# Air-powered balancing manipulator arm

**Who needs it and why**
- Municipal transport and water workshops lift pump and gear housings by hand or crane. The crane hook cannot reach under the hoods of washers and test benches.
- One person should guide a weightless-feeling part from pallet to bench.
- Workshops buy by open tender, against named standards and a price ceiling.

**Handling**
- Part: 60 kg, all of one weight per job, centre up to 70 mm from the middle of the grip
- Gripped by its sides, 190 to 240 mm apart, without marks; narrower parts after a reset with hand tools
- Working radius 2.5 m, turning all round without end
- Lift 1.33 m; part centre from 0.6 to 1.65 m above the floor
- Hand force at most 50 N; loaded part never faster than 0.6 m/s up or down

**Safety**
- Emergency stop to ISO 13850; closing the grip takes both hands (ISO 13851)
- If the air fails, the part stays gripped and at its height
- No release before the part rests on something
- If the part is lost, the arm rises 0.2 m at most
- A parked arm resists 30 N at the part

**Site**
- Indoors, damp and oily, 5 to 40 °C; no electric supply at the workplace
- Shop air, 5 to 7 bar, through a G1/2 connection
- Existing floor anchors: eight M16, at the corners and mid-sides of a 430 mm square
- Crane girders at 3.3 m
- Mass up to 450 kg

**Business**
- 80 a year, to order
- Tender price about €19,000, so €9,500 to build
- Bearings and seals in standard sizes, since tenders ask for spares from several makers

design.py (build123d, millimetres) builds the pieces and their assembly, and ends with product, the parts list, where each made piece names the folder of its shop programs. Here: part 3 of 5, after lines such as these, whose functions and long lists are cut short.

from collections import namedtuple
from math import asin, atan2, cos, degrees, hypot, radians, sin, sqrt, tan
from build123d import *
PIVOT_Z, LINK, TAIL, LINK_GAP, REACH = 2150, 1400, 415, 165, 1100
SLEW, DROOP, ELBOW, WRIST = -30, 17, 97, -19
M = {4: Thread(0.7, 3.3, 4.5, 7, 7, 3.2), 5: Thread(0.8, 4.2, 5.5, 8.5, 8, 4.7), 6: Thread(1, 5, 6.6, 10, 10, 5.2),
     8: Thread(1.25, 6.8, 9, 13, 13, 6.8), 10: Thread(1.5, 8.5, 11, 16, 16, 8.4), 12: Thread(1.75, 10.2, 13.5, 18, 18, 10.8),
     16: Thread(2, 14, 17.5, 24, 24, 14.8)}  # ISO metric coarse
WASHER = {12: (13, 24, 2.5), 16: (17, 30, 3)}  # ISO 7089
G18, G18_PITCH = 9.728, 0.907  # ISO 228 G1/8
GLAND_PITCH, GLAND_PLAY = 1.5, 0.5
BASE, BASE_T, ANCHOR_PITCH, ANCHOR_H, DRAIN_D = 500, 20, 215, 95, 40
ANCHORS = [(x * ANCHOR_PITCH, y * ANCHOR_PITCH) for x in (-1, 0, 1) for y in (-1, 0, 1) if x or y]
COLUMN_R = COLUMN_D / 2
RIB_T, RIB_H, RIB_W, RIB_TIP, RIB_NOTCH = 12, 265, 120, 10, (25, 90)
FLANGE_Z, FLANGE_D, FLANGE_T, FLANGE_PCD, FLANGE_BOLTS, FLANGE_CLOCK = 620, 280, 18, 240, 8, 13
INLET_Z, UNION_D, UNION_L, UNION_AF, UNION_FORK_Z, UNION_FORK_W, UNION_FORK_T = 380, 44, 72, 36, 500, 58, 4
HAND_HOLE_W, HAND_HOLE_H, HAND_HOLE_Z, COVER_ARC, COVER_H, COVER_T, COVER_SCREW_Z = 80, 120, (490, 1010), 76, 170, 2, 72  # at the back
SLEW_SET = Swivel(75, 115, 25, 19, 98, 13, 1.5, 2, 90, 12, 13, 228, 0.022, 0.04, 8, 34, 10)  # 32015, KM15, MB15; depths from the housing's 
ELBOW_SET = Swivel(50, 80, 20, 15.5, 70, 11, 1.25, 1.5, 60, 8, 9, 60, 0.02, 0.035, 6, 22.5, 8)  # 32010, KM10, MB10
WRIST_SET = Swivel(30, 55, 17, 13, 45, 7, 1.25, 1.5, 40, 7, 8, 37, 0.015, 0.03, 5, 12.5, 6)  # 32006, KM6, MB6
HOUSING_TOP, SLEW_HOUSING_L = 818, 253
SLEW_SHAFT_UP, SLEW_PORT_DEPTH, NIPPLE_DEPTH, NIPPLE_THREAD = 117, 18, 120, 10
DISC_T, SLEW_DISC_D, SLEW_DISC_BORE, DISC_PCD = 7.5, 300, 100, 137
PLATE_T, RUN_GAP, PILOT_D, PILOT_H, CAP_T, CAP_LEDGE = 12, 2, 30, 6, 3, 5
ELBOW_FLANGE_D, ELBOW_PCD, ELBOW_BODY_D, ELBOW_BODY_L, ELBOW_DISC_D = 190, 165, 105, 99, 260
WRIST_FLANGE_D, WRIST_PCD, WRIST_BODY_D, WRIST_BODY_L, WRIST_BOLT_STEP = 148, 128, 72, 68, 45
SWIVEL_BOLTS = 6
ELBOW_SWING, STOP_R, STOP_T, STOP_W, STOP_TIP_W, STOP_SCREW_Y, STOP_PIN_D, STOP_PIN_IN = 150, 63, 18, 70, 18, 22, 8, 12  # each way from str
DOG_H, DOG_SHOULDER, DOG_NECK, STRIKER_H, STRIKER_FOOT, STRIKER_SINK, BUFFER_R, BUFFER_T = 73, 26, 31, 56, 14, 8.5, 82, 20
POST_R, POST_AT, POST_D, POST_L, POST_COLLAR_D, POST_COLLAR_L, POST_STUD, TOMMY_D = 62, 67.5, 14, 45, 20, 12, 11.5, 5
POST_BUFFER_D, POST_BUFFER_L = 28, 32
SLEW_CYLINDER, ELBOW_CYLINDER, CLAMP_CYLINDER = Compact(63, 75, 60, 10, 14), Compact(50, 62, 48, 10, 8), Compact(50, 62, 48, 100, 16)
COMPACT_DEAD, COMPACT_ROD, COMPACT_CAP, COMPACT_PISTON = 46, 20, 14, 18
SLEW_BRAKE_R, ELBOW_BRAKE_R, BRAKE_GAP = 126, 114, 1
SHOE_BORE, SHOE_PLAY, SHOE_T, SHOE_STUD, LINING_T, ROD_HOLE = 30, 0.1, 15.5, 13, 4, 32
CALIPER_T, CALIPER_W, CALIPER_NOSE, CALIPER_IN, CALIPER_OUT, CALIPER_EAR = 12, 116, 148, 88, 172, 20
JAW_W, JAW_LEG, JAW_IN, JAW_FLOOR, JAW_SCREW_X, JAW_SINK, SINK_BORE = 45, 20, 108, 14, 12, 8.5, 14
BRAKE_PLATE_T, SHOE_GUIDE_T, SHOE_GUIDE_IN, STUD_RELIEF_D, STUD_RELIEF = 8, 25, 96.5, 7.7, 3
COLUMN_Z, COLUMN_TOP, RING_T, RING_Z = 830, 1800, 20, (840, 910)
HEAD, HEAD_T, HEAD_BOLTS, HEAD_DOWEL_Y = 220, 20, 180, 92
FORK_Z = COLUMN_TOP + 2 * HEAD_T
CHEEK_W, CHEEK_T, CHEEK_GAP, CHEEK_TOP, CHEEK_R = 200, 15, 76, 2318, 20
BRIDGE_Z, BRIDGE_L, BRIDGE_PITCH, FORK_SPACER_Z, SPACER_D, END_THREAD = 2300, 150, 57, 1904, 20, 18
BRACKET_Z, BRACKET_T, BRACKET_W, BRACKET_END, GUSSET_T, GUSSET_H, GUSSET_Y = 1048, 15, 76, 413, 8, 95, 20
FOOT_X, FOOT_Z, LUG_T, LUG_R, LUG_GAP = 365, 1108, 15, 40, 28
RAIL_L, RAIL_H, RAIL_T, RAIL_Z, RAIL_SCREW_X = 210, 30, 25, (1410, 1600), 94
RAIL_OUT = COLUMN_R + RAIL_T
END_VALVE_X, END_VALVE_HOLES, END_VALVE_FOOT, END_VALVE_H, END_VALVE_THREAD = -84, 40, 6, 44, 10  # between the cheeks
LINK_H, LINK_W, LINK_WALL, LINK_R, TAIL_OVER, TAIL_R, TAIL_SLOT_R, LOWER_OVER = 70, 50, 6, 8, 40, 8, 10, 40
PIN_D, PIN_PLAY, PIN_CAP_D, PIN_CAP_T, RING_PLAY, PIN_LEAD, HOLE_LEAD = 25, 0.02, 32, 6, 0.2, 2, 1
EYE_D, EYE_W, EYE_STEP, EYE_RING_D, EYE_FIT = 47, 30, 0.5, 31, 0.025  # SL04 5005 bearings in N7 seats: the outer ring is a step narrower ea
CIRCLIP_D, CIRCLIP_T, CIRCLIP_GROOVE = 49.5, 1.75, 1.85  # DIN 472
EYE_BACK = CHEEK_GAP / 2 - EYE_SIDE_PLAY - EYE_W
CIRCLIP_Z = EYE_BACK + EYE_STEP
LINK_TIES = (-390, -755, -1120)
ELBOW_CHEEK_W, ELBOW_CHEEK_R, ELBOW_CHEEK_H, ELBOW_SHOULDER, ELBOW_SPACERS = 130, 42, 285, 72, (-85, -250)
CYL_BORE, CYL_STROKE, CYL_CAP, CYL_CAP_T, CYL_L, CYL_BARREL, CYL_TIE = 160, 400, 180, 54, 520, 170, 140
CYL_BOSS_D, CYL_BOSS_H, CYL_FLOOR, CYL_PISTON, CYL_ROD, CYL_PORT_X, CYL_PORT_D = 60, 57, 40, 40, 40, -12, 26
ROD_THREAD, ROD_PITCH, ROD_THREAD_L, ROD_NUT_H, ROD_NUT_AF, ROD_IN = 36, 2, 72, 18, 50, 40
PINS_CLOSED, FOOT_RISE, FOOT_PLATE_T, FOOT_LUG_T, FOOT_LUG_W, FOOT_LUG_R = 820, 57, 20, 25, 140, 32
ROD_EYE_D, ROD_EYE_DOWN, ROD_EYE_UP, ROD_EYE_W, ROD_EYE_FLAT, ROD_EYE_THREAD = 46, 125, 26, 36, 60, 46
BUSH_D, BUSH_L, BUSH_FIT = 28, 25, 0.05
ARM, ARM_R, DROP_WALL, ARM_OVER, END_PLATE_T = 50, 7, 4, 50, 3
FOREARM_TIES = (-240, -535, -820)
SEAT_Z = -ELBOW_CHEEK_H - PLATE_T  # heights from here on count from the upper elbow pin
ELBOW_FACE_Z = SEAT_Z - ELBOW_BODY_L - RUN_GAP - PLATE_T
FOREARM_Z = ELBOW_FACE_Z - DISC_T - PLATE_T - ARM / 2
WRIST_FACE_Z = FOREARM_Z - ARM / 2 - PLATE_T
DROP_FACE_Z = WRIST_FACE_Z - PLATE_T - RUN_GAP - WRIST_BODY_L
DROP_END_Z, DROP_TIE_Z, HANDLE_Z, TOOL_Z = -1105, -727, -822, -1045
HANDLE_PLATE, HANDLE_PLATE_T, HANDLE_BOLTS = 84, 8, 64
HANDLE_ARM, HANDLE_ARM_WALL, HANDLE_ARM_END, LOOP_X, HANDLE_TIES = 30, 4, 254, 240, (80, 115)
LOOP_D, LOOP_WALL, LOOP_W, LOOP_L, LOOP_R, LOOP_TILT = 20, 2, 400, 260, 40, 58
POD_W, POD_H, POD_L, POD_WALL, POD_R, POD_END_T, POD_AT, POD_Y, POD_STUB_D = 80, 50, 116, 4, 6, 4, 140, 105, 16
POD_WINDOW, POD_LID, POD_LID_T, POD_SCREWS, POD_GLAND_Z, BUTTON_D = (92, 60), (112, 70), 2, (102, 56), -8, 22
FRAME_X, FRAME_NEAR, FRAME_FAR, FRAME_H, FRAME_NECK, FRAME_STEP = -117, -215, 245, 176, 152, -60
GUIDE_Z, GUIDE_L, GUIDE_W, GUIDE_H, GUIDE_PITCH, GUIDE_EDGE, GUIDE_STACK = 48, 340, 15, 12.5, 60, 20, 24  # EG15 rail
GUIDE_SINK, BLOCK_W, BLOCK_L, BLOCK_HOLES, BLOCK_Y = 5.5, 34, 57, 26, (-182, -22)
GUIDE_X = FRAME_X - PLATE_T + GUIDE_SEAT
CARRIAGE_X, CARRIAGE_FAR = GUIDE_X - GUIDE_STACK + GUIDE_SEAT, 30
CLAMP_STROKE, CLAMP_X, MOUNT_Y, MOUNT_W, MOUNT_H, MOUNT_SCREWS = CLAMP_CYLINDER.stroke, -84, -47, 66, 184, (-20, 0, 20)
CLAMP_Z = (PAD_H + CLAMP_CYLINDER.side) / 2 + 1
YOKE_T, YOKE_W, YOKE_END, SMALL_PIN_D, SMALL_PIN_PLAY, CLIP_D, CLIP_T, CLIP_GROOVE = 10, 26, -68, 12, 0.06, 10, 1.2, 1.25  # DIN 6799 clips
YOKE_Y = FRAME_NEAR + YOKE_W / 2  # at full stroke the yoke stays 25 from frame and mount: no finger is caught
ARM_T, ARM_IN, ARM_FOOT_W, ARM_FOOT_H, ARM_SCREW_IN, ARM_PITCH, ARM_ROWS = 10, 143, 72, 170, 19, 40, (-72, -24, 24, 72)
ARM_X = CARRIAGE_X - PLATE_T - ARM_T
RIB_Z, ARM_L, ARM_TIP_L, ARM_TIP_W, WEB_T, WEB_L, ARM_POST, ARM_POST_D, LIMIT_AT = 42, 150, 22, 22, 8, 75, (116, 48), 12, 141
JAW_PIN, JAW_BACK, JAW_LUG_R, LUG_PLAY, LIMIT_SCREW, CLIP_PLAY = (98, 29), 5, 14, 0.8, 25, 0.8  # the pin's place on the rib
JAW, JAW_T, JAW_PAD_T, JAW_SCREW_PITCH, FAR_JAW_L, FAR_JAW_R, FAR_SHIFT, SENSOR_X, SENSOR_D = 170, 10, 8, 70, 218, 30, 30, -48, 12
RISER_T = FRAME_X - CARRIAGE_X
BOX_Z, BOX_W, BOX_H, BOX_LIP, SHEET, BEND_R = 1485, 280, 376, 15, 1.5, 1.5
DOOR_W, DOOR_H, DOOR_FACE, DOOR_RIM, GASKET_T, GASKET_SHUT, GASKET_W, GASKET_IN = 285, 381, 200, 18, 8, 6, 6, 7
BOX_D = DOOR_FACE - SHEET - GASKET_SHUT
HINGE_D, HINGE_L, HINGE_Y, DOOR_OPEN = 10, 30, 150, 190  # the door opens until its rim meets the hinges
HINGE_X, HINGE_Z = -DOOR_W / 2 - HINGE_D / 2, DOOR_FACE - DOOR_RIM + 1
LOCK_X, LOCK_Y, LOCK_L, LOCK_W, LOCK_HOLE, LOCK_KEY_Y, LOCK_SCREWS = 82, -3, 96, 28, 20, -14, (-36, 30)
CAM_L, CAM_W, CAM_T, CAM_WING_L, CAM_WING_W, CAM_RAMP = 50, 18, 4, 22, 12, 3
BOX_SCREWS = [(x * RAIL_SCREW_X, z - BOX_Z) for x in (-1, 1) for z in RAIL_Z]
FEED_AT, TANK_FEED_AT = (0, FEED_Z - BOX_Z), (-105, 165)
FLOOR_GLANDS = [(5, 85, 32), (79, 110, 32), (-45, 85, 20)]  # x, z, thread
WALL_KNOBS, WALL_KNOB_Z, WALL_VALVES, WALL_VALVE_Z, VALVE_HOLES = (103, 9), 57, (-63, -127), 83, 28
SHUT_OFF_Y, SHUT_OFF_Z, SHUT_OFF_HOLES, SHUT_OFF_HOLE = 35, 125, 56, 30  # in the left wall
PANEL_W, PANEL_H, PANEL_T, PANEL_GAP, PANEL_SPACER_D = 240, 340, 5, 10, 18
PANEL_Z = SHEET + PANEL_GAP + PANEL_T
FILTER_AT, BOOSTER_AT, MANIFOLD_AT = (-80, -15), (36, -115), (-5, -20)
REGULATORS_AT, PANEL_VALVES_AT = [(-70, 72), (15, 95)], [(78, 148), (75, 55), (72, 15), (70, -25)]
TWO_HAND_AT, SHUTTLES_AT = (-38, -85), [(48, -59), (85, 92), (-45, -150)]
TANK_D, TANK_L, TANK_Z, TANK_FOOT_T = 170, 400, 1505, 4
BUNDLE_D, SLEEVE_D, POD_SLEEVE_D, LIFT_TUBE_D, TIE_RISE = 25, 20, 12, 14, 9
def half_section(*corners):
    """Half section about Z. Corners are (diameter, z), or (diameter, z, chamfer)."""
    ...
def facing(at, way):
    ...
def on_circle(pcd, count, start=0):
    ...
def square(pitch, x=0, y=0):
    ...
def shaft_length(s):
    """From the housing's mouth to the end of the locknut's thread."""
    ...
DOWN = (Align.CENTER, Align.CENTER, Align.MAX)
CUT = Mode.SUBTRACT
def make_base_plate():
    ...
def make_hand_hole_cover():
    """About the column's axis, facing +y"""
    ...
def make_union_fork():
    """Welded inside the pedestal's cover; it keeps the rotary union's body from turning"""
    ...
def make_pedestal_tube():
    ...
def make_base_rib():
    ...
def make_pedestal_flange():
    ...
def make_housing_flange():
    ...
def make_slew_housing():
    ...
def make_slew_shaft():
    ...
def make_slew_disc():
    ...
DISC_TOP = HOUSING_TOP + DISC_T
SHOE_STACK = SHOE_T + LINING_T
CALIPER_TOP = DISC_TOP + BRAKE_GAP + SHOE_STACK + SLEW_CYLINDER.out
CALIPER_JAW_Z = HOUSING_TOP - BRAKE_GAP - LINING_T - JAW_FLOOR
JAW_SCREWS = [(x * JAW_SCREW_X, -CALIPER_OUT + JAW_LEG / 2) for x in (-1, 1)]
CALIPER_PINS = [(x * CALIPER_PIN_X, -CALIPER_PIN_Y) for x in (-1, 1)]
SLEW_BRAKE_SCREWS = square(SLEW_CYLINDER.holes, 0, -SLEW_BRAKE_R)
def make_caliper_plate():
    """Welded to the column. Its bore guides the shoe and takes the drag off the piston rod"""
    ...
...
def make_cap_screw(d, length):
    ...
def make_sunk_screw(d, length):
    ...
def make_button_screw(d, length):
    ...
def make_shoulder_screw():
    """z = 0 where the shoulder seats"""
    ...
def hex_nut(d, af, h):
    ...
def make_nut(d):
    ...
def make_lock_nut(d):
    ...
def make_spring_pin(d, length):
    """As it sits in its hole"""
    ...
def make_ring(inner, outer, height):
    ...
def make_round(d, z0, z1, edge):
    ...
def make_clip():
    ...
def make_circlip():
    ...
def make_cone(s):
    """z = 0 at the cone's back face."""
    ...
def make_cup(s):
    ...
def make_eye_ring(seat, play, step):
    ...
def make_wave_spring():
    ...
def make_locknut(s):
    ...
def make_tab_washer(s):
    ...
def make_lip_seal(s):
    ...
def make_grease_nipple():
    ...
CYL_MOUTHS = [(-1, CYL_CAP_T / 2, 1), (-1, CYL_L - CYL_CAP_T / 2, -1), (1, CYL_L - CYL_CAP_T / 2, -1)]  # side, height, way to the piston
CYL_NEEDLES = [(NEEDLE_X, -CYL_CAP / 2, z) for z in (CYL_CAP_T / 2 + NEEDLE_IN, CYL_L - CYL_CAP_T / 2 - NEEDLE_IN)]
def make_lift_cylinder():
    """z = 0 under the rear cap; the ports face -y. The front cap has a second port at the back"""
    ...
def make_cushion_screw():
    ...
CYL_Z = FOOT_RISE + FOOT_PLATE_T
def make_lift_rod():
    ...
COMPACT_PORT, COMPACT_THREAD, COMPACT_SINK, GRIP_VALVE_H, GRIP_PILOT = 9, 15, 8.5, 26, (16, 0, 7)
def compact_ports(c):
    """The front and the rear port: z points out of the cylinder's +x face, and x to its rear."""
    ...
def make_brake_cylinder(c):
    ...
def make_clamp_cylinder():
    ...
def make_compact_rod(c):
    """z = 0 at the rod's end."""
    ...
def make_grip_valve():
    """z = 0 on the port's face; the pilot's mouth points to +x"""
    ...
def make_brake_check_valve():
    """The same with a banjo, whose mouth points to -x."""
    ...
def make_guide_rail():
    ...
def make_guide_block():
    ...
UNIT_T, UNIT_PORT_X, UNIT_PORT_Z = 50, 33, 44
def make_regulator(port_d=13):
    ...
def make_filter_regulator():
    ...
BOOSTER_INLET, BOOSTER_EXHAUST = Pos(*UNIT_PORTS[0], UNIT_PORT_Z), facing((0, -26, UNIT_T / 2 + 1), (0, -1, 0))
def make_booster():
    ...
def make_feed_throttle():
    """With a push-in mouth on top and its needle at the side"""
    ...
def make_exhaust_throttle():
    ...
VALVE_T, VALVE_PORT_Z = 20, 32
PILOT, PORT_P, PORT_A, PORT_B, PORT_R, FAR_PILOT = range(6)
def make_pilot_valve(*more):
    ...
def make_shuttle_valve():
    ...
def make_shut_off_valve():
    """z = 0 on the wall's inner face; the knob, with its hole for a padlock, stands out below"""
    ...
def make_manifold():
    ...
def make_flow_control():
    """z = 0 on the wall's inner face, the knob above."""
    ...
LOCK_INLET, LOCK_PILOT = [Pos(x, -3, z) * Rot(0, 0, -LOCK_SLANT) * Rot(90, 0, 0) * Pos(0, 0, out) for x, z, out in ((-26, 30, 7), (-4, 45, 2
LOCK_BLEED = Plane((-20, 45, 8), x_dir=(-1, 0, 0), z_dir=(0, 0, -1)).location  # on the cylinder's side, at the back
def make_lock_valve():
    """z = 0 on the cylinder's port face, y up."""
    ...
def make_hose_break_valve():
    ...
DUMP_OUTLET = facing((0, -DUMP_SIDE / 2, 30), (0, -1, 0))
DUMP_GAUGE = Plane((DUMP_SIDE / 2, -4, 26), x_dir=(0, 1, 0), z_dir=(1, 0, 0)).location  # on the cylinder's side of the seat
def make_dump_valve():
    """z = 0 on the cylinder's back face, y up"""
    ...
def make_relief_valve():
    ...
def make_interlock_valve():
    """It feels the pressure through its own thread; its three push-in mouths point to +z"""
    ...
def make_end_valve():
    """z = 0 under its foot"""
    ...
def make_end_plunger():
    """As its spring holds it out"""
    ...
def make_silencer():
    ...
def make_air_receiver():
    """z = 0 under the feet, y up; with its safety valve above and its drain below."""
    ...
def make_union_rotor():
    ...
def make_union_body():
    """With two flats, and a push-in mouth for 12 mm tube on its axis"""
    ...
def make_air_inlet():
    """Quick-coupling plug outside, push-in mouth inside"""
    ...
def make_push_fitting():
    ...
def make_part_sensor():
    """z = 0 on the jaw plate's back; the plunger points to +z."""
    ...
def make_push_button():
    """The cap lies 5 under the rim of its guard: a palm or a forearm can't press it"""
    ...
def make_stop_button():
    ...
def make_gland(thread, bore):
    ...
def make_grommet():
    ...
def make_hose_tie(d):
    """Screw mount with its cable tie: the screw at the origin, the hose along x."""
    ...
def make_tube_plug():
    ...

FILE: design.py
# ================================================================ bought: door hardware
def make_hinge_pin():
    """The half on the box, about its axis z"""
    with BuildPart() as p:
        revolve(half_section((0, -HINGE_L), (HINGE_D - 0.6, -HINGE_L, 2), (HINGE_D - 0.6, 0), (5, 0), (5, 20, 1), (0, 20)), Axis.Z)
        with BuildSketch(Plane.XY.offset(-2)):
            Polygon((-2, 0), (2, 0), (2, 6), (-BOX_W / 2 - HINGE_X, 6), (-BOX_W / 2 - HINGE_X, 22), (-2, 22), align=None)
        extrude(amount=4 - HINGE_L)
    return p.part


def make_hinge_knuckle():
    with BuildPart() as p:
        revolve(half_section((5.1, 0), (HINGE_D, 0), (HINGE_D, HINGE_L, 2), (0, HINGE_L), (0, 21), (5.1, 21)), Axis.Z)
        with Locations((HINGE_D / 2, -5, 2)):
            Box(2, 12, HINGE_L - 4, align=(Align.MAX, Align.CENTER, Align.MIN))
    return p.part


LOCK_BACK = DOOR_FACE - BOX_D + SHEET


def make_lock_body():
    """z = 0 on the door's face."""
    with BuildPart() as p:
        with BuildSketch():
            SlotOverall(LOCK_L, LOCK_W, rotation=90)
        extrude(amount=8)
        fillet(p.edges().group_by(Axis.Z)[-1], 2)
        with BuildSketch(Plane.XY.offset(8)):
            with Locations((0, 18)):
                SlotOverall(42, 16, rotation=90)
        extrude(amount=-1.5, mode=CUT)
        with Locations((0, LOCK_KEY_Y, 0)):
            Cylinder(LOCK_HOLE / 2 - 0.2, LOCK_BACK - 0.1, align=DOWN)
        with Locations((0, LOCK_KEY_Y, 8)):
            CounterBoreHole(6.03, 8.03, 4)
        with Locations(*[(0, y) for y in LOCK_SCREWS]):
            Hole(2, 6)
    return p.part


def make_lock_barrel():
    with BuildPart() as p:
        revolve(half_section((0, -LOCK_BACK), (12, -LOCK_BACK), (12, 4), (16, 4), (16, 9, 0.5), (0, 9)), Axis.Z)
        with Locations((0, 0, -LOCK_BACK)):
            Box(8, 8, CAM_T - 0.2, align=DOWN)
        with Locations((0, 0, -LOCK_BACK - CAM_T)):
            Hole(2.5, 12)
        with Locations((0, 0, 9)):
            Box(9, 2, 5, align=DOWN, mode=CUT)
    return p.part


# ================================================================ where the links lie
FLIP, UPRIGHT, ACROSS = Rot(180, 0, 0), Plane.XZ.location, Plane.YZ.location
BOTH = (Location(), FLIP)
HALF_TURNS = (Location(), Rot(0, 0, 180))


def pin_distance(tail_up):
    return hypot(TAIL * cos(radians(tail_up)) - FOOT_X, PIVOT_Z + TAIL * sin(radians(tail_up)) - FOOT_Z)


PINS = pin_distance(DROOP)
LEAN = degrees(asin((TAIL * cos(radians(DROOP)) - FOOT_X) / PINS))
FLOOR = Location()
COLUMN = Rot(0, 0, SLEW)
UPPER = COLUMN * Pos(0, 0, PIVOT_Z) * Rot(0, -DROOP, 0)
LOWER = COLUMN * Pos(0, 0, PIVOT_Z - LINK_GAP) * Rot(0, -DROOP, 0)
BARREL = COLUMN * Pos(FOOT_X, 0, FOOT_Z) * Rot(0, LEAN, 0)
SEAT = UPPER * Pos(-LINK, 0, 0) * Rot(0, DROOP, 0)
FOREARM = SEAT * Rot(0, 0, ELBOW)
TIP = FOREARM * Pos(-REACH, 0, 0)
DROP = TIP * Rot(0, 0, WRIST)
TOOL = DROP * Pos(0, 0, TOOL_Z)
LOOP = DROP * Pos(LOOP_X, 0, HANDLE_Z) * Rot(0, LOOP_TILT, 0)
PODS = [LOOP * Pos(POD_AT, side * POD_Y, 0) for side in (-1, 1)]
POD_HEADS = [pod * Pos(-POD_L / 2, 0, 0) * Rot(0, -90, 0) for pod in PODS]
POD_GLANDS = [head * Pos(POD_GLAND_Z, 0, POD_END_T) for head in POD_HEADS]
LIDS = [pod * Pos(0, 0, POD_H / 2 + POD_LID_T) for pod in PODS]
BUTTON_PLACES = [[lid * Pos(*spot) for spot in buttons] for lid, buttons in zip(LIDS, LID_BUTTONS)]
ARMS = [TOOL * Pos(ARM_X, -ARM_IN, 0) * Rot(0, 0, 180), TOOL * Pos(ARM_X, ARM_IN + FAR_SHIFT, 0) * Rot(0, 180, 0)]
JAWS = [arm * Plane((JAW_PIN[0], -JAW_BACK, 0), x_dir=(-1, 0, 0), z_dir=(0, -1, 0)).location for arm in ARMS]
JAW_AXES = [TOOL * Pos(ARM_X - JAW_PIN[0], y, 0) for y in (-ARM_IN - JAW_PIN[1], ARM_IN + FAR_SHIFT + JAW_PIN[1])]
CLAMPS = [TOOL * Plane((CLAMP_X, MOUNT_Y, side * CLAMP_Z), x_dir=ports_to, z_dir=(0, -1, 0)).location for side, ports_to in ((1, (0, 0, 1)), (-1, (1, 0, 0)))]
GRIP_VALVES = [clamp * compact_ports(CLAMP_CYLINDER)[0] for clamp in CLAMPS]
GUIDES = [TOOL * Plane((GUIDE_X, 0, side * GUIDE_Z), x_dir=(0, 1, 0), z_dir=(-1, 0, 0)).location for side in (-1, 1)]
EYES = [link * Pos(x, 0, 0) * UPRIGHT for x in (0, -LINK) for link in (UPPER, LOWER)]
EYE_SIDES = [eye * side for eye in EYES for side in BOTH]
TAIL_EYE, FOOT_EYE = UPPER * Pos(TAIL, 0, 0) * UPRIGHT, COLUMN * Pos(FOOT_X, 0, FOOT_Z) * UPRIGHT
PIN_ENDS = [eye * side * Pos(0, 0, (grip + PIN_OVER) / 2) for eye, grip in [*[(e, LINK_GRIP) for e in EYES], (TAIL_EYE, LINK_W), (FOOT_EYE, FOOT_GRIP)] for side in BOTH]
FORK_CHEEKS = [COLUMN * turn * Pos(0, -CHEEK_GAP / 2, PIVOT_Z) * UPRIGHT for turn in HALF_TURNS]
SEAT_CHEEKS = [SEAT * turn * Pos(0, -CHEEK_GAP / 2, 0) * UPRIGHT for turn in HALF_TURNS]
SLEW_MOUTH = Pos(0, 0, HOUSING_TOP) * FLIP
SPINDLE = COLUMN * SLEW_MOUTH
ELBOW_MOUTH = Pos(0, 0, SEAT_Z - ELBOW_BODY_L)
WRIST_MOUTH = Pos(0, 0, DROP_FACE_Z + WRIST_BODY_L) * FLIP
SLEW_BRAKE = COLUMN * Pos(0, -SLEW_BRAKE_R, CALIPER_TOP) * FLIP
BRAKE_PLATE_Z = SEAT_Z - PLATE_T - M[10].nut_h - BRAKE_PLATE_T
BRAKE_FACE_Z = BRAKE_PLATE_Z - COMPACT_DEAD - ELBOW_CYLINDER.stroke
ELBOW_BRAKE = SEAT * Pos(0, -ELBOW_BRAKE_R, BRAKE_FACE_Z) * FLIP
ELBOW_BRAKE_GAP = BRAKE_FACE_Z - ELBOW_CYLINDER.out - SHOE_STACK - ELBOW_FACE_Z
BRAKES = [(SLEW_BRAKE, SLEW_CYLINDER), (ELBOW_BRAKE, ELBOW_CYLINDER)]
SHOES = [brake * Pos(0, 0, c.out) for brake, c in BRAKES]
LININGS = [*[shoe * Pos(0, 0, SHOE_T) for shoe in SHOES], COLUMN * Pos(0, -SLEW_BRAKE_R, CALIPER_JAW_Z + JAW_FLOOR)]
BRAKE_CHECKS = [brake * compact_ports(c)[1] * Rot(0, 0, 180) for brake, c in BRAKES]

DOG = SEAT * Pos(-STOP_R, 0, SEAT_Z - PLATE_T)
STRIKER = FOREARM * Pos(STOP_R, 0, ELBOW_FACE_Z + PLATE_T)
POSTS = [TIP * WRIST_MOUTH * Pos(*POST_HOLES[0], -RUN_GAP), DROP * WRIST_MOUTH * Pos(*POST_HOLES[1], WRIST_BODY_L - PLATE_T) * FLIP]
COVERS = [frame * Pos(0, 0, z) for frame, z in zip((FLOOR, COLUMN), HAND_HOLE_Z)]
UNION = SLEW_MOUTH * Pos(0, 0, shaft_length(SLEW_SET))
INLET = facing((0, COLUMN_R, INLET_Z), (0, 1, 0))
FLANGE_CIRCLE = on_circle(FLANGE_PCD, FLANGE_BOLTS, FLANGE_CLOCK)
FLANGE_PLACES = [Pos(x, y, FLANGE_Z) for x, y in FLANGE_CIRCLE]
HEAD_PLACES = [COLUMN * Pos(x, y, COLUMN_TOP + HEAD_T) for x, y in square(HEAD_BOLTS)]
CYL_PORTS = [BARREL * Pos(CYL_PORT_X, side * CYL_CAP / 2, CYL_Z + z) * HALF_TURNS[side > 0] * UPRIGHT for side, z, _ in CYL_MOUTHS]
BOX = COLUMN * Pos(0, -RAIL_OUT, BOX_Z) * UPRIGHT
TANK = COLUMN * Rot(0, 0, 180) * Pos(0, -RAIL_OUT, TANK_Z) * UPRIGHT
PANEL = BOX * Pos(0, 0, PANEL_Z)
LOCK = BOX * Pos(LOCK_X, LOCK_Y, DOOR_FACE)
KEY = LOCK * Pos(0, LOCK_KEY_Y, 0) * Rot(0, 0, -90)
HINGES = [BOX * Plane((HINGE_X, y * HINGE_Y, HINGE_Z), x_dir=(1, 0, 0), z_dir=(0, 1, 0)).location for y in (-1, 1)]
GLANDS = [BOX * facing((x, -BOX_H / 2, z), (0, -1, 0)) for x, z, _ in FLOOR_GLANDS]
KNOBS = [BOX * Plane((BOX_W / 2 - SHEET, y, WALL_KNOB_Z), x_dir=(0, 1, 0), z_dir=(1, 0, 0)).location for y in WALL_KNOBS]
VALVES = [PANEL * Pos(*at) for at in PANEL_VALVES_AT]
VALVES += [PANEL * Pos(*TWO_HAND_AT) * Rot(0, 0, 90)]
VALVES += [BOX * Plane((BOX_W / 2 - SHEET, y, WALL_VALVE_Z), x_dir=(0, 0, 1), z_dir=(-1, 0, 0)).location for y in WALL_VALVES]
SELECTOR, MEMORY, GRIP_CHECK, RUN_VALVE, TWO_HAND, CLAMP_VALVE, BRAKE_VALVE = range(7)
TO_CLOSE, TO_RESET, TO_RUN = range(3)
SHUTTLES = [PANEL * Pos(*at) for at in SHUTTLES_AT]
SHUT_OFF = BOX * Plane((SHEET - BOX_W / 2, SHUT_OFF_Y, SHUT_OFF_Z), x_dir=(0, 1, 0), z_dir=(1, 0, 0)).location
WALL_BOLTS = [valve * Pos(x, y) for valve, pitch in ((VALVES[CLAMP_VALVE], VALVE_HOLES), (VALVES[BRAKE_VALVE], VALVE_HOLES), (SHUT_OFF, SHUT_OFF_HOLES)) for x, y in pair((0, 0), pitch)]
BREAK_VALVE, BLEED_VALVE = CYL_PORTS[1] * LOCK_INLET, CYL_PORTS[1] * LOCK_BLEED
RELIEF_VALVE, INTERLOCK = CYL_PORTS[2] * DUMP_OUTLET, CYL_PORTS[2] * DUMP_GAUGE
END_VALVE = COLUMN * Pos(END_VALVE_X, 0, FORK_Z)
BOOSTER = PANEL * Pos(*BOOSTER_AT)
LINK_TIE_PLACES = [LOWER * Pos(x, 0, -LINK_H / 2) * FLIP for x in LINK_TIES]
FOREARM_TIE_PLACES = [FOREARM * Pos(x, 0, FOREARM_Z - ARM / 2) * FLIP for x in FOREARM_TIES]
DROP_TIE = DROP * Pos(-ARM / 2, 0, DROP_TIE_Z) * Rot(0, -90, 0)
HANDLE_TIE_PLACES = [DROP * Pos(x, HANDLE_ARM / 2, HANDLE_Z) * Rot(-90, 0, 0) for x in HANDLE_TIES]
TIES = [*LINK_TIE_PLACES, *FOREARM_TIE_PLACES, DROP_TIE, *HANDLE_TIE_PLACES]


def bearing_seats(mouth, s):
    return [mouth * Pos(0, 0, s.first), mouth * Pos(0, 0, s.second + s.T) * FLIP]


def nut_seat(mouth, s, over=0.0):
    return mouth * Pos(0, 0, s.second + s.T + over)


def from_front(x, places):
    """Screws that enter the clamp's upright plates from the jaws' side."""
    return [TOOL * facing((x, y, z), (-1, 0, 0)) for y, z in places]


def copies(places, piece):
    return [place * piece for place in places]


if __name__ == "__main__":
    nut8, nut10, nut16, washer12, washer16 = make_nut(8), make_nut(10), make_nut(16), make_ring(*WASHER[12]), make_ring(*WASHER[16])
    assembly = Compound(children=[
        # pedestal
        FLOOR * make_base_plate(),  # Base plate-1
        Pos(0, 0, BASE_T) * make_pedestal_tube(),  # Pedestal tube-1
        *copies([Rot(0, 0, 45 + 90 * k) * Pos(COLUMN_R, RIB_T / 2, BASE_T) * UPRIGHT for k in range(4)], make_base_rib()),  # Base rib
        Rot(0, 0, FLANGE_CLOCK) * Pos(0, 0, FLANGE_Z) * FLIP * make_pedestal_flange(),  # Pedestal flange-1
        *copies([Pos(x, y, ANCHOR_H) for x, y in ANCHORS], make_round(16, -ANCHOR_H, 0, 0.6)),  # Anchor stud
        *copies([Pos(x, y, BASE_T) for x, y in ANCHORS], washer16),  # Anchor washer
        *copies([Pos(x, y, BASE_T + WASHER[16][2]) for x, y in ANCHORS], nut16),  # Anchor nut
        INLET * make_air_inlet(),  # Air inlet-1
        *copies(COVERS, make_hand_hole_cover()),  # Hand hole cover
        Pos(0, 0, UNION_FORK_Z) * make_union_fork(),  # Union fork-1
        *copies([cover * facing((0, COLUMN_R + COVER_T, k * COVER_SCREW_Z), (0, 1, 0)) for cover in COVERS for k in (-1, 1)], make_button_screw(5, 8)),  # Cover screw
        # slew unit
        SLEW_MOUTH * make_slew_housing(),  # Slew housing-1
        Rot(0, 0, FLANGE_CLOCK) * Pos(0, 0, FLANGE_Z + FLANGE_T) * FLIP * make_housing_flange(),  # Housing flange-1
        *copies([p * Pos(0, 0, FLANGE_T) for p in FLANGE_PLACES], washer16),  # Flange washer
        *copies([p * Pos(0, 0, FLANGE_T + WASHER[16][2]) for p in FLANGE_PLACES], make_cap_screw(16, 60)),  # Flange screw
        *copies([p * FLIP * Pos(0, 0, FLANGE_T) for p in FLANGE_PLACES], nut16),  # Flange nut
        Pos(0, 0, HOUSING_TOP) * make_slew_disc(),  # Slew disc-1
        *copies([Pos(x, y, DISC_TOP) for x, y in on_circle(DISC_PCD, SWIVEL_BOLTS)], make_sunk_screw(6, 18)),  # Disc screw
        facing((0, COLUMN_R, HOUSING_TOP - NIPPLE_DEPTH), (0, 1, 0)) * make_grease_nipple(),  # Grease nipple-1
        SPINDLE * make_slew_shaft(),  # Slew shaft-1
        SLEW_MOUTH * make_lip_seal(SLEW_SET),  # Slew seal-1
        *copies(bearing_seats(SLEW_MOUTH, SLEW_SET), make_cup(SLEW_SET)),  # Slew bearing cup
        *copies(bearing_seats(SLEW_MOUTH, SLEW_SET), make_cone(SLEW_SET)),  # Slew bearing cone
        nut_seat(SPINDLE, SLEW_SET) * make_tab_washer(SLEW_SET),  # Slew tab washer-1
        nut_seat(SPINDLE, SLEW_SET, SLEW_SET.washer_t) * make_locknut(SLEW_SET),  # Slew locknut-1
        UNION * make_union_rotor(),  # Union rotor-1
        UNION * make_union_body(),  # Union body-1
        Pos(0, 0, HOUSING_TOP + SLEW_SHAFT_UP) * make_push_fitting(),  # Shaft fitting-1
        # upper column
        COLUMN * Pos(0, 0, COLUMN_Z) * make_column_tube(),  # Column tube-1
        COLUMN * Pos(0, 0, RING_Z[0]) * make_column_ring(),  # Column ring-1
        COLUMN * Pos(0, 0, RING_Z[1]) * make_steady_ring(),  # Steady ring-1
        *copies([COLUMN * Pos(0, 0, COLUMN_TOP + k * HEAD_T) for k in range(2)], make_head_plate()),  # Head plate
        COLUMN * Pos(0, 0, BRACKET_Z) * make_bracket_plate(),  # Bracket plate-1
        *copies([COLUMN * Pos(0, y, BRACKET_Z) * UPRIGHT for y in (-GUSSET_Y, GUSSET_Y + GUSSET_T)], make_bracket_gusset()),  # Bracket gusset
        *copies([FOOT_EYE * Pos(0, 0, z) for z in (LUG_GAP / 2, -LUG_GAP / 2 - LUG_T)], make_bracket_lug()),  # Bracket lug
        *copies([COLUMN * turn * Pos(0, -COLUMN_R, z) * UPRIGHT for turn in HALF_TURNS for z in RAIL_Z], make_mounting_rail()),  # Mounting rail
        # brakes
        COLUMN * Pos(0, 0, CALIPER_TOP - 2 * CALIPER_T) * make_caliper_plate(),  # Caliper plate-1
        COLUMN * Pos(0, 0, CALIPER_TOP - CALIPER_T) * make_caliper_bridge(),  # Caliper bridge-1
        *copies([COLUMN * Pos(x, y, CALIPER_TOP - CALIPER_T) for x, y in CALIPER_PINS], make_shoulder_screw()),  # Caliper pin
        COLUMN * Pos(0, 0, CALIPER_JAW_Z) * make_caliper_jaw(),  # Caliper jaw-1
        *copies([COLUMN * Pos(x, y, CALIPER_JAW_Z + JAW_SINK) * FLIP for x, y in JAW_SCREWS], make_cap_screw(8, 50)),  # Caliper screw
        SEAT * Pos(0, 0, BRAKE_PLATE_Z) * make_elbow_brake_plate(),  # Elbow brake plate-1
        SEAT * Pos(0, 0, BRAKE_FACE_Z - SHOE_GUIDE_T) * make_shoe_guide(),  # Shoe guide-1
        *copies([SEAT * Pos(x, y, BRAKE_FACE_Z - SHOE_GUIDE_T) * FLIP for x, y in SHOE_GUIDE_SCREWS], make_cap_screw(8, 35)),  # Guide screw
        SLEW_BRAKE * make_brake_cylinder(SLEW_CYLINDER),  # Caliper cylinder-1
        SHOES[0] * make_compact_rod(SLEW_CYLINDER),  # Caliper rod-1
        ELBOW_BRAKE * make_brake_cylinder(ELBOW_CYLINDER),  # Brake cylinder-1
        SHOES[1] * make_compact_rod(ELBOW_CYLINDER),  # Brake rod-1
        *copies(BRAKE_CHECKS, make_brake_check_valve()),  # Brake check valve
        *copies(SHOES, make_brake_shoe()),  # Brake shoe
        *copies(LININGS, make_round(SHOE_BORE - 1, 0, LINING_T, 0.3)),  # Brake lining
        *copies([COLUMN * Pos(x, y, CALIPER_TOP + COMPACT_DEAD + SLEW_CYLINDER.stroke - COMPACT_SINK) for x, y in SLEW_BRAKE_SCREWS], make_cap_screw(6, 55)),  # Slew brake screw
        *copies([SEAT * Pos(x, y, BRAKE_PLATE_Z + BRAKE_PLATE_T) for x, y in ELBOW_BRAKE_SCREWS], make_button_screw(8, 30)),  # Elbow brake screw
        # fork
        *copies(FORK_CHEEKS, make_fork_cheek()),  # Fork cheek
        COLUMN * Pos(0, 0, BRIDGE_Z - CHEEK_T / 2) * make_fork_bridge(),  # Fork bridge-1
        *copies([COLUMN * Pos(0, 0, FORK_SPACER_Z) * UPRIGHT] + [SEAT * Pos(0, 0, z) * UPRIGHT for z in ELBOW_SPACERS], make_cheek_spacer()),  # Cheek spacer
        *copies([c * Pos(x, y, CHEEK_T) for c in FORK_CHEEKS for x, y in FORK_SCREWS]
                + [c * Pos(x, y, CHEEK_T) for c in SEAT_CHEEKS for x, y in ELBOW_SCREWS], make_sunk_screw(8, 30)),  # Cheek screw
        *copies([COLUMN * Pos(x, y, COLUMN_TOP + HEAD_T - 15) for x, y in HEAD_DOWELS], make_spring_pin(10, 30)),  # Head dowel
        *copies([p * Pos(0, 0, HEAD_T) for p in HEAD_PLACES], washer12),  # Head washer
        *copies([p * Pos(0, 0, HEAD_T + WASHER[12][2]) for p in HEAD_PLACES], make_cap_screw(12, 60)),  # Head screw
        *copies([p * FLIP * Pos(0, 0, HEAD_T) for p in HEAD_PLACES], make_nut(12)),  # Head nut
        END_VALVE * make_end_valve(),  # End valve-1
        END_VALVE * make_end_plunger(),  # End plunger-1
        *copies([COLUMN * Pos(x, y, FORK_Z + END_VALVE_FOOT) for x, y in END_VALVE_SCREWS], make_cap_screw(5, 12)),  # End valve screw
        # links
        UPPER * make_upper_link(),  # Upper link-1
        LOWER * make_lower_link(),  # Lower link-1
        *copies(EYES, make_link_boss()),  # Link boss
        *copies([p * Pos(0, 0, EYE_BACK) for p in EYE_SIDES], make_eye_ring(EYE_D, 0.04, EYE_STEP)),  # Eye bearing outer
        *copies([p * Pos(0, 0, EYE_BACK) for p in EYE_SIDES], make_eye_ring(PIN_D, 0, 0)),  # Eye bearing inner
        *copies([p * Pos(0, 0, CIRCLIP_Z - CIRCLIP_T) for p in EYE_SIDES], make_circlip()),  # Circlip
        *copies(EYES, make_distance_sleeve()),  # Distance sleeve
        *copies(EYES, make_link_pin()),  # Link pin
        TAIL_EYE * make_tail_pin(),  # Tail pin-1
        FOOT_EYE * make_foot_pin(),  # Foot pin-1
        *copies(PIN_ENDS, make_pin_cap()),  # Pin cap
        *copies([p * Pos(0, 0, PIN_CAP_T) for p in PIN_ENDS], make_sunk_screw(8, 20)),  # Pin screw
        # lift cylinder
        BARREL * Pos(0, 0, FOOT_RISE) * make_foot_plate(),  # Foot plate-1
        BARREL * Pos(0, FOOT_LUG_T / 2, 0) * UPRIGHT * make_foot_lug(),  # Foot lug-1
        *copies([BARREL * Pos(0, BUSH_L / 2, z) * UPRIGHT for z in (0, PINS)], make_ring(PIN_D, BUSH_D + BUSH_FIT, BUSH_L)),  # Pin bush
        *copies([BARREL * Pos(x, y, FOOT_RISE) * FLIP for x, y in square(CYL_TIE)], make_cap_screw(16, 45)),  # Foot screw
        BARREL * Pos(0, 0, CYL_Z) * make_lift_cylinder(),  # Lift cylinder-1
        BARREL * Pos(0, 0, CYL_Z + CYL_FLOOR + PINS - PINS_CLOSED) * make_lift_rod(),  # Lift rod-1
        BARREL * Pos(0, 0, PINS - ROD_EYE_DOWN - ROD_NUT_H) * hex_nut(ROD_THREAD, ROD_NUT_AF, ROD_NUT_H),  # Rod nut-1
        BARREL * Pos(0, 0, PINS) * make_rod_eye(),  # Rod eye-1
        CYL_PORTS[0] * make_silencer(),  # Silencer-1
        CYL_PORTS[1] * make_lock_valve(),  # Lock valve-1
        BREAK_VALVE * make_hose_break_valve(),  # Hose break valve-1
        BLEED_VALVE * make_grip_valve(),  # Bleed valve-1
        CYL_PORTS[2] * make_dump_valve(),  # Dump valve-1
        RELIEF_VALVE * make_relief_valve(),  # Relief valve-1
        INTERLOCK * make_interlock_valve(),  # Interlock valve-1
        *copies([BARREL * Pos(0, 0, CYL_Z) * facing(at, (0, -1, 0)) for at in CYL_NEEDLES], make_cushion_screw()),  # Cushion screw
        # elbow
        *copies(SEAT_CHEEKS, make_elbow_cheek()),  # Elbow cheek
        SEAT * Pos(0, 0, SEAT_Z) * make_elbow_plate(),  # Elbow plate-1
        SEAT * ELBOW_MOUTH * make_elbow_housing(),  # Elbow housing-1
        SEAT * Pos(0, 0, SEAT_Z) * make_elbow_cap(),  # Elbow cap-1
        *copies([SEAT * Pos(x, y, SEAT_Z + PLATE_T) for x, y in ELBOW_BOLTS[:4]], make_cap_screw(10, 35)),  # Seat screw
        *copies([SEAT * Pos(x, y, SEAT_Z + PLATE_T) for x, y in BRAKE_BOLTS], make_cap_screw(10, 55)),  # Long seat screw
        *copies([SEAT * Pos(x, y, SEAT_Z - PLATE_T) * FLIP for x, y in ELBOW_BOLTS] + [SEAT * Pos(x, y, BRAKE_PLATE_Z) * FLIP for x, y in BRAKE_BOLTS], nut10),  # Seat nut
        FOREARM * ELBOW_MOUTH * make_elbow_shaft(),  # Elbow shaft-1
        SEAT * ELBOW_MOUTH * make_lip_seal(ELBOW_SET),  # Elbow seal-1
        *copies(bearing_seats(SEAT * ELBOW_MOUTH, ELBOW_SET), make_cup(ELBOW_SET)),  # Elbow bearing cup
        *copies(bearing_seats(SEAT * ELBOW_MOUTH, ELBOW_SET), make_cone(ELBOW_SET)),  # Elbow bearing cone
        nut_seat(FOREARM * ELBOW_MOUTH, ELBOW_SET) * make_tab_washer(ELBOW_SET),  # Elbow tab washer-1
        nut_seat(FOREARM * ELBOW_MOUTH, ELBOW_SET, ELBOW_SET.washer_t) * make_locknut(ELBOW_SET),  # Elbow locknut-1
        FOREARM * Pos(0, 0, ELBOW_FACE_Z - DISC_T) * make_elbow_disc(),  # Elbow disc-1
        DOG * Pos(-STOP_T / 2, 0, 0) * ACROSS * make_stop_dog(),  # Stop dog-1
        *copies([SEAT * Rot(0, 0, 180) * Pos(0, 0, SEAT_Z - PLATE_T - DOG_H + k * BUFFER_T) for k in range(2)], make_stop_buffer()),  # Stop buffer
        STRIKER * Pos(-STOP_T / 2, 0, 0) * ACROSS * make_stop_striker(),  # Stop striker-1
        *copies([p * Pos(0, 0, -STOP_PIN_IN) for p in (DOG, STRIKER)], make_spring_pin(STOP_PIN_D, 2 * STOP_PIN_IN)),  # Stop pin
        *copies([SEAT * Pos(x, y, SEAT_Z + PLATE_T) for x, y in DOG_SCREWS], make_cap_screw(8, 40)),  # Stop screw
        *copies([STRIKER * Pos(0, y, STRIKER_FOOT - STRIKER_SINK) for _, y in STRIKER_SCREWS], make_cap_screw(8, 20)),  # Striker screw
        # forearm
        FOREARM * Pos(0, 0, FOREARM_Z) * make_forearm(),  # Forearm-1
        FOREARM * Pos(0, 0, FOREARM_Z + ARM / 2) * make_forearm_flange(),  # Forearm flange-1
        *copies([FOREARM * Pos(x, 0, FOREARM_Z) * ACROSS for x in (ARM_OVER, -REACH - ARM_OVER - END_PLATE_T)]
                + [DROP * Pos(0, 0, DROP_END_Z - END_PLATE_T)], make_end_plate()),  # End plate
        *copies([FOREARM * Pos(x, y, ELBOW_FACE_Z + PLATE_T) for x, y in BESIDE_TUBE], make_cap_screw(10, 45)),  # Forearm screw
        *copies([FOREARM * Pos(x, y, ELBOW_FACE_Z + PLATE_T) for x, y in OVER_TUBE], make_cap_screw(10, 30)),  # Short forearm screw
        *copies([FOREARM * Pos(x, y, FOREARM_Z + ARM / 2) * FLIP for x, y in BESIDE_TUBE], nut10),  # Forearm nut
        # wrist
        *copies([TIP * Pos(0, 0, WRIST_FACE_Z), DROP * Pos(0, 0, DROP_FACE_Z - PLATE_T)], make_wrist_flange()),  # Wrist flange
        TIP * WRIST_MOUTH * make_wrist_shaft(),  # Wrist shaft-1
        DROP * WRIST_MOUTH * make_wrist_sleeve(),  # Wrist sleeve-1
        DROP * Pos(0, 0, DROP_FACE_Z) * FLIP * make_wrist_cap(),  # Wrist cap-1
        DROP * WRIST_MOUTH * make_lip_seal(WRIST_SET),  # Wrist seal-1
        *copies(bearing_seats(DROP * WRIST_MOUTH, WRIST_SET), make_cup(WRIST_SET)),  # Wrist bearing cup
        *copies(bearing_seats(DROP * WRIST_MOUTH, WRIST_SET), make_cone(WRIST_SET)),  # Wrist bearing cone
        nut_seat(TIP * WRIST_MOUTH, WRIST_SET) * make_tab_washer(WRIST_SET),  # Wrist tab washer-1
        nut_seat(TIP * WRIST_MOUTH, WRIST_SET, WRIST_SET.washer_t) * make_locknut(WRIST_SET),  # Wrist locknut-1
        *copies([TIP * Pos(x, y, WRIST_FACE_Z + PLATE_T) for x, y in WRIST_BOLTS]
                + [DROP * Pos(x, y, DROP_FACE_Z - PLATE_T) * FLIP for x, y in WRIST_BOLTS], make_cap_screw(8, 35)),  # Wrist screw
        *copies([TIP * Pos(x, y, WRIST_FACE_Z - PLATE_T) * FLIP for x, y in WRIST_BOLTS]
                + [DROP * Pos(x, y, DROP_FACE_Z + PLATE_T) for x, y in WRIST_BOLTS], nut8),  # Wrist nut
        *copies(POSTS, make_stop_post()),  # Stop post
        POSTS[1] * Pos(0, 0, POST_COLLAR_L) * make_ring(POST_D, POST_BUFFER_D, POST_BUFFER_L),  # Post buffer-1
        TIP * WRIST_MOUTH * Pos(0, 0, -RUN_GAP) * make_wave_spring(),  # Wave spring-1
        TIP * WRIST_MOUTH * Pos(0, 0, DRAG_Z) * make_friction_ring(),  # Friction ring-1
        DROP * Pos(0, 0, DROP_END_Z) * make_drop_tube(),  # Drop tube-1
        TOOL * Pos(FRAME_X + PLATE_T, 0, 0) * ACROSS * make_tool_stub(),  # Tool stub-1
        TOOL * Pos(FRAME_X, 0, 0) * ACROSS * make_tool_pad(),  # Tool pad-1
        # handle
        *copies([DROP * Pos(x, 0, HANDLE_Z) * ACROSS for x in (ARM / 2, -HANDLE_ARM_START)], make_handle_plate()),  # Handle plate
        *copies([DROP * facing((-HANDLE_ARM_START, y, z), (-1, 0, 0)) for y, z in square(HANDLE_BOLTS, 0, HANDLE_Z)], make_cap_screw(8, 80)),  # Handle screw
        *copies([DROP * facing((HANDLE_ARM_START, y, z), (1, 0, 0)) for y, z in square(HANDLE_BOLTS, 0, HANDLE_Z)], make_lock_nut(8)),  # Handle nut
        DROP * Pos(0, 0, HANDLE_Z) * make_handle_arm(),  # Handle arm-1
        DROP * Pos(HANDLE_ARM_END, 0, HANDLE_Z) * ACROSS * make_tube_plug(),  # Tube plug-1
        LOOP * make_handle_loop(),  # Handle loop-1
        *copies(PODS, make_button_box()),  # Button box
        *copies([pod * Pos(POD_L / 2, 0, 0) * Rot(0, 90, 0) for pod in PODS], make_button_box_end()),  # Button box end
        *copies(POD_HEADS, make_button_box_head()),  # Button box head
        *copies([pod * facing((0, side * POD_W / 2, 0), (0, side, 0)) for pod, side in zip(PODS, (-1, 1))], make_button_stub()),  # Button stub
        PODS[0] * Pos(0, 0, POD_H / 2) * make_button_lid(),  # Button lid-1
        PODS[1] * Pos(0, 0, POD_H / 2) * make_stop_lid(),  # Stop lid-1

        *copies([lid * Pos(x, y) for lid in LIDS for x, y in POD_HOLES], make_button_screw(4, 6)),  # Lid screw
        *copies([places[0] * Rot(0, 0, turn) for places, turn in zip(BUTTON_PLACES, (-90, 90))], make_button_shield()),  # Button shield
        *copies([places[0] for places in BUTTON_PLACES], make_push_button()),  # Push button
        BUTTON_PLACES[0][1] * make_push_button(),  # Start button-1
        BUTTON_PLACES[0][2] * make_push_button(),  # Release button-1
        BUTTON_PLACES[1][1] * make_push_button(),  # Park button-1
        BUTTON_PLACES[1][2] * make_stop_button(),  # Stop button-1
        *copies([pod * Pos(x, y, POD_H / 2 - 5) for pod, buttons in zip(PODS, LID_BUTTONS) for x, y in buttons], make_ring(BUTTON_D, 28, 5)),  # Button nut
        *copies(POD_GLANDS, make_gland(20, POD_SLEEVE_D + 0.4)),  # Button gland
        # clamp
        TOOL * Pos(FRAME_X - PLATE_T, 0, 0) * ACROSS * make_frame_plate(),  # Frame plate-1
        *copies([TOOL * facing((FRAME_X + PLATE_T, y, z), (1, 0, 0)) for y, z in PAD_SCREWS], make_cap_screw(10, 25)),  # Frame screw
        *copies(from_front(FRAME_X + 10, PAD_DOWELS), make_spring_pin(6, 20)),  # Frame dowel
        *copies([g * Pos(FRAME_NEAR, 0, 0) for g in GUIDES], make_guide_rail()),  # Guide rail
        *copies(from_front(GUIDE_X - GUIDE_H + GUIDE_SINK, GUIDE_SCREWS), make_cap_screw(4, 16)),  # Rail screw
        *copies([g * Pos(y, 0, 0) for g in GUIDES for y in BLOCK_Y], make_guide_block()),  # Guide block
        TOOL * Pos(CARRIAGE_X - PLATE_T, 0, 0) * ACROSS * make_carriage_plate(),  # Carriage plate-1
        *copies(from_front(CARRIAGE_X - PLATE_T + BLOCK_BORE_DEPTH, BLOCK_SCREWS), make_cap_screw(4, 12)),  # Block screw
        *copies([TOOL * Pos(CLAMP_X, YOKE_Y, z) for z in (FRAME_H / 2 - YOKE_T, -FRAME_H / 2)], make_yoke_bar()),  # Yoke bar
        TOOL * Pos(CLAMP_X, YOKE_Y, FRAME_H / 2) * make_yoke_pin(),  # Yoke pin-1
        TOOL * Pos(FRAME_X, MOUNT_Y, 0) * UPRIGHT * make_cylinder_mount(),  # Cylinder mount-1
        *copies(from_front(FRAME_X - PLATE_T, MOUNT_HOLES), make_cap_screw(6, 25)),  # Mount screw
        *copies(CLAMPS, make_clamp_cylinder()),  # Clamp cylinder
        *copies(GRIP_VALVES, make_grip_valve()),  # Grip valve
        *copies([c * Pos(x, y, PLATE_T) for c in CLAMPS for x, y in square(CLAMP_CYLINDER.holes)], make_button_screw(8, 25)),  # Clamp screw
        *copies([c * Pos(0, 0, CLAMP_CYLINDER.out + CLAMP_STROKE) for c in CLAMPS], make_compact_rod(CLAMP_CYLINDER)),  # Clamp rod
        *copies([CLAMPS[0] * Pos(-k * CLAMP_Z, 0, CLAMP_CYLINDER.out + CLAMP_STROKE) for k in (0, 2)], make_knuckle()),  # Knuckle
        TOOL * Pos(FRAME_X - PLATE_T - RISER_T, ARM_IN + FAR_SHIFT, 0) * ACROSS * make_jaw_riser(),  # Jaw riser-1
        *copies([arm * Pos(-ARM_T, 0, 0) * ACROSS for arm in ARMS], make_arm_foot()),  # Arm foot
        *copies([arm * Pos(0, 0, z) for arm in ARMS for z in (RIB_Z, -RIB_Z - ARM_T)], make_arm_rib()),  # Arm rib
        *copies([arm * Pos(0, WEB_T, 0) * UPRIGHT for arm in ARMS], make_arm_web()),  # Arm web
        *copies([arm * Pos(*ARM_POST) for arm in ARMS], make_arm_post()),  # Arm post
        *copies([ARMS[0] * facing((0, y, z), (1, 0, 0)) for y, z in FOOT_HOLES], make_cap_screw(8, 20)),  # Arm screw
        *copies([ARMS[1] * facing((0, y, z), (1, 0, 0)) for y, z in FOOT_HOLES], make_cap_screw(8, 55)),  # Far arm screw
        *copies([arm * facing((LIMIT_AT, ARM_TIP_W, z * (RIB_Z + ARM_T / 2)), (0, 1, 0)) for arm in ARMS for z in (-1, 1)], make_cap_screw(6, LIMIT_SCREW)),  # Limit screw
        JAWS[0] * make_jaw_plate(),  # Jaw plate-1
        JAWS[1] * make_far_jaw_plate(),  # Far jaw plate-1
        *copies([arm * Pos(*JAW_PIN, z) * Rot(0, 0, 180) for arm in ARMS for z in (RIB_Z - LUG_PLAY - ARM_T, LUG_PLAY - RIB_Z)], make_jaw_lug()),  # Jaw lug
        JAWS[0] * Pos(0, 0, JAW_T) * make_jaw_pad(),  # Jaw pad-1
        JAWS[1] * Pos(0, 0, JAW_T) * make_far_jaw_pad(),  # Far jaw pad-1
        *copies([jaw * Pos(x, y, JAW_T + JAW_PAD_T / 2) for jaw in JAWS for x, y in JAW_HOLES], make_button_screw(5, 12)),  # Pad screw
        *copies([axis * Pos(0, 0, RIB_Z + ARM_T) for axis in JAW_AXES], make_jaw_pin()),  # Jaw pin
        *copies([TOOL * Pos(CLAMP_X, YOKE_Y, -FRAME_H / 2 - CLIP_PLAY - CLIP_T)]
                + [axis * Pos(0, 0, -RIB_Z - ARM_T - CLIP_PLAY - CLIP_T) for axis in JAW_AXES], make_clip()),  # Pin clip
        JAWS[0] * Pos(SENSOR_X, 0, 0) * make_part_sensor(),  # Part sensor-1
        # control box and receiver
        BOX * make_box_shell(),  # Box shell-1
        BOX * Plane((0, BOX_H / 2, 0), x_dir=(1, 0, 0), z_dir=(0, -1, 0)).location * make_box_top(),  # Box top-1
        BOX * Plane((0, -BOX_H / 2, 0), x_dir=(-1, 0, 0), z_dir=(0, 1, 0)).location * make_box_floor(),  # Box floor-1
        BOX * Pos(0, 0, DOOR_FACE) * FLIP * make_door(),  # Door-1
        BOX * Pos(0, 0, DOOR_FACE - SHEET - GASKET_T) * make_door_gasket(),  # Door gasket-1
        *copies(HINGES, make_hinge_pin()),  # Hinge pin
        *copies(HINGES, make_hinge_knuckle()),  # Hinge knuckle
        LOCK * make_lock_body(),  # Lock body-1
        KEY * make_lock_barrel(),  # Lock barrel-1
        KEY * Pos(0, 0, -LOCK_BACK - CAM_T) * make_lock_cam(),  # Lock cam-1
        KEY * Pos(0, 0, -LOCK_BACK - CAM_T) * FLIP * make_button_screw(5, 10),  # Cam screw-1
        *copies([LOCK * Pos(0, y, -SHEET) * FLIP for y in LOCK_SCREWS], make_button_screw(4, 6)),  # Lock screw
        *copies([BOX * Pos(x, y, SHEET) for x, y in BOX_SCREWS], make_plate_spacer()),  # Plate spacer
        PANEL * Pos(0, 0, -PANEL_T) * make_valve_plate(),  # Valve plate-1
        *copies([PANEL * Pos(x, y) for x, y in BOX_SCREWS], make_cap_screw(8, 30)),  # Box screw
        PANEL * Pos(*FILTER_AT) * make_filter_regulator(),  # Filter regulator-1
        *copies([PANEL * Pos(*at) for at in REGULATORS_AT], make_regulator()),  # Precision regulator
        BOOSTER * make_booster(),  # Volume booster-1
        BOOSTER * BOOSTER_INLET * make_feed_throttle(),  # Feed throttle-1
        BOOSTER * BOOSTER_EXHAUST * make_exhaust_throttle(),  # Exhaust throttle-1
        PANEL * Pos(*MANIFOLD_AT) * make_manifold(),  # Manifold-1
        SHUT_OFF * make_shut_off_valve(),  # Shut-off valve-1
        VALVES[SELECTOR] * make_pilot_valve(PORT_R, FAR_PILOT),  # Selector valve-1
        VALVES[MEMORY] * make_pilot_valve(PORT_B, FAR_PILOT),  # Grip memory-1
        VALVES[RUN_VALVE] * make_pilot_valve(FAR_PILOT),  # Run valve-1
        VALVES[GRIP_CHECK] * make_pilot_valve(),  # Grip pressure valve-1
        VALVES[TWO_HAND] * make_pilot_valve(),  # Two-hand block-1
        VALVES[CLAMP_VALVE] * make_pilot_valve(PORT_B, FAR_PILOT),  # Clamp valve-1
        VALVES[BRAKE_VALVE] * make_pilot_valve(PORT_B, FAR_PILOT),  # Brake valve-1
        *copies(SHUTTLES, make_shuttle_valve()),  # Shuttle valve
        *copies([PANEL * Pos(x, y, UNIT_T) for x, y in UNIT_SCREWS], make_cap_screw(5, 55)),  # Regulator screw
        *copies([PANEL * Pos(x, y, VALVE_T) for x, y in VALVE_SCREWS], make_cap_screw(4, 25)),  # Valve screw
        *copies([p * Pos(0, 0, -SHEET) * FLIP for p in WALL_BOLTS], make_cap_screw(4, 25)),  # Wall screw
        *copies([p * Pos(0, 0, VALVE_T) for p in WALL_BOLTS], make_nut(4)),  # Wall nut
        *copies(KNOBS, make_flow_control()),  # Flow control
        *copies([k * Pos(0, 0, SHEET) for k in KNOBS], hex_nut(12, 17, 5)),  # Panel nut
        GLANDS[0] * make_gland(32, BUNDLE_D + 0.4),  # Bundle gland-1
        GLANDS[1] * make_gland(32, SLEEVE_D + 0.4),  # Sleeve gland-1
        GLANDS[2] * make_gland(20, 13),  # Tube gland-1
        GLANDS[0] * Pos(0, 0, -SHEET) * FLIP * hex_nut(32, 39, 5),  # Bundle gland nut-1
        GLANDS[1] * Pos(0, 0, -SHEET) * FLIP * hex_nut(32, 39, 5),  # Sleeve gland nut-1
        GLANDS[2] * Pos(0, 0, -SHEET) * FLIP * hex_nut(20, 26, 5),  # Tube gland nut-1
        *copies([BOX * Pos(*FEED_AT, -RAIL_T), BOX * Pos(*FEED_AT, SHEET), BOX * Pos(*TANK_FEED_AT, SHEET), PANEL * Pos(*FEED_AT)], make_grommet()),  # Grommet
        TANK * make_air_receiver(),  # Air receiver-1
        *copies([TANK * Pos(x * RAIL_SCREW_X, z - TANK_Z, TANK_FOOT_T) for x in (-1, 1) for z in RAIL_Z], make_cap_screw(8, 20)),  # Receiver screw
        # hose ties
        *copies(TIES, make_hose_tie(BUNDLE_D)),  # Hose tie
        *copies([p * Pos(0, 0, 3) for p in TIES], make_button_screw(4, 8)),  # Tie screw
    ])

    # ============================================================ product
    YELLOW, GREY, ZINC, BLACK, BRIGHT, ALU = "#e8b400 paint", "#c9cac4 paint", "zinc steel", "blackened steel", "steel", "aluminium"
    S235, S355, C45, CRMO, DC01, FREE = "mild steel S235", "structural steel S355", "steel C45", "alloy steel 42CrMo4", "steel DC01", "free-cutting steel 11SMnPb30"

    def made(material, finish, *names):
        return {n: {"folder": n.lower().replace(" ", "_"), "material": material, "finish": finish} for n in names}

    def standard(finish, **sizes):
        return {n.replace("_", " "): {"bought": size, "finish": finish} for n, size in sizes.items()}

    def bought(name, material, finish, grams, *threads):
        return {"bought": name, "material": material, "finish": finish, "grams": grams, **({"threads": list(threads)} if threads else {})}

    def thread(male, d, pitch, start, end):
        start, end = [(0, 0, p) if isinstance(p, (int, float)) else p for p in (start, end)]
        return {"male": male, "d": d, "pitch": pitch, "from": list(start), "to": list(end)}

    def swivel_parts(name, s, bearing, size, grams):
        unit = f"tapered roller bearing {bearing}, {s.d} x {s.D} x {s.T}"
        return {f"{name} bearing cone": bought(unit, "bearing steel 100Cr6", BRIGHT, grams[0]), f"{name} bearing cup": bought(unit, "bearing steel 100Cr6", BRIGHT, grams[1]),
                f"{name} locknut": bought(f"locknut KM{size}, M{s.d} x {s.pitch}", C45, BLACK, grams[2], thread(False, s.d, s.pitch, 0, s.nut_h)),
                f"{name} tab washer": bought(f"tab washer MB{size}", DC01, BRIGHT, grams[3]),
                f"{name} seal": bought(f"shaft seal {s.seal_d} x {s.D} x {s.seal_w} NBR", "rubber NBR", "black rubber", grams[4])}

    def compact_parts(name, cyl, grams, open_port):
        unit = f"compact air cylinder, double acting, {cyl.bore} bore x {cyl.stroke} stroke, rod {cyl.out} out, 10 bar, with push-in fitting"
        back, port = COMPACT_SINK - COMPACT_DEAD - cyl.stroke, compact_ports(cyl)[open_port]
        holes = [thread(False, 8, 1.25, (x, y, z0), (x, y, z1)) for x, y in square(cyl.holes) for z0, z1 in ((0, -COMPACT_THREAD), (back, back + COMPACT_THREAD))]
        return {f"{name} cylinder": bought(unit, "aluminium 6063-T6", ALU, grams[0], *holes, thread(False, G18, G18_PITCH, at(port), at(port, z=-9))),
                f"{name} rod": bought(unit, C45, "chrome", grams[1], thread(False, 10, 1.5, 0, -15))}

    def button(kind, finish, grams):
        return bought(f"pneumatic {kind}, 22 mm, 4 mm tube, 8 bar", "PA6", finish, grams, thread(True, BUTTON_D, 1, 0, -12))

    def port_valve(kind, grams):
        return bought(f"piloted non-return valve G1/8, {kind}, 10 bar", "brass C360", "nickel", grams, thread(True, G18, G18_PITCH, 0, -7))

    def gland_parts(name, size, grams):
        return {f"{name} gland": bought(f"conduit gland M{size} x 1.5", "PA6", "black plastic", grams, thread(True, size, GLAND_PITCH, 0, -8)),
                f"{name} gland nut": bought(f"gland locknut M{size} x 1.5", "PA6", "black plastic", 4, thread(False, size, GLAND_PITCH, 0, 5))}

    def c(name, *numbers):
        """Copies by number: one, or first and last."""
        return [f"{name}-{k}" for k in range(numbers[0], numbers[-1] + 1)]

    def pick(name, *numbers):
        return [f"{name}-{k}" for k in numbers]

    def one(*names):
        return [f"{n}-1" for n in names]
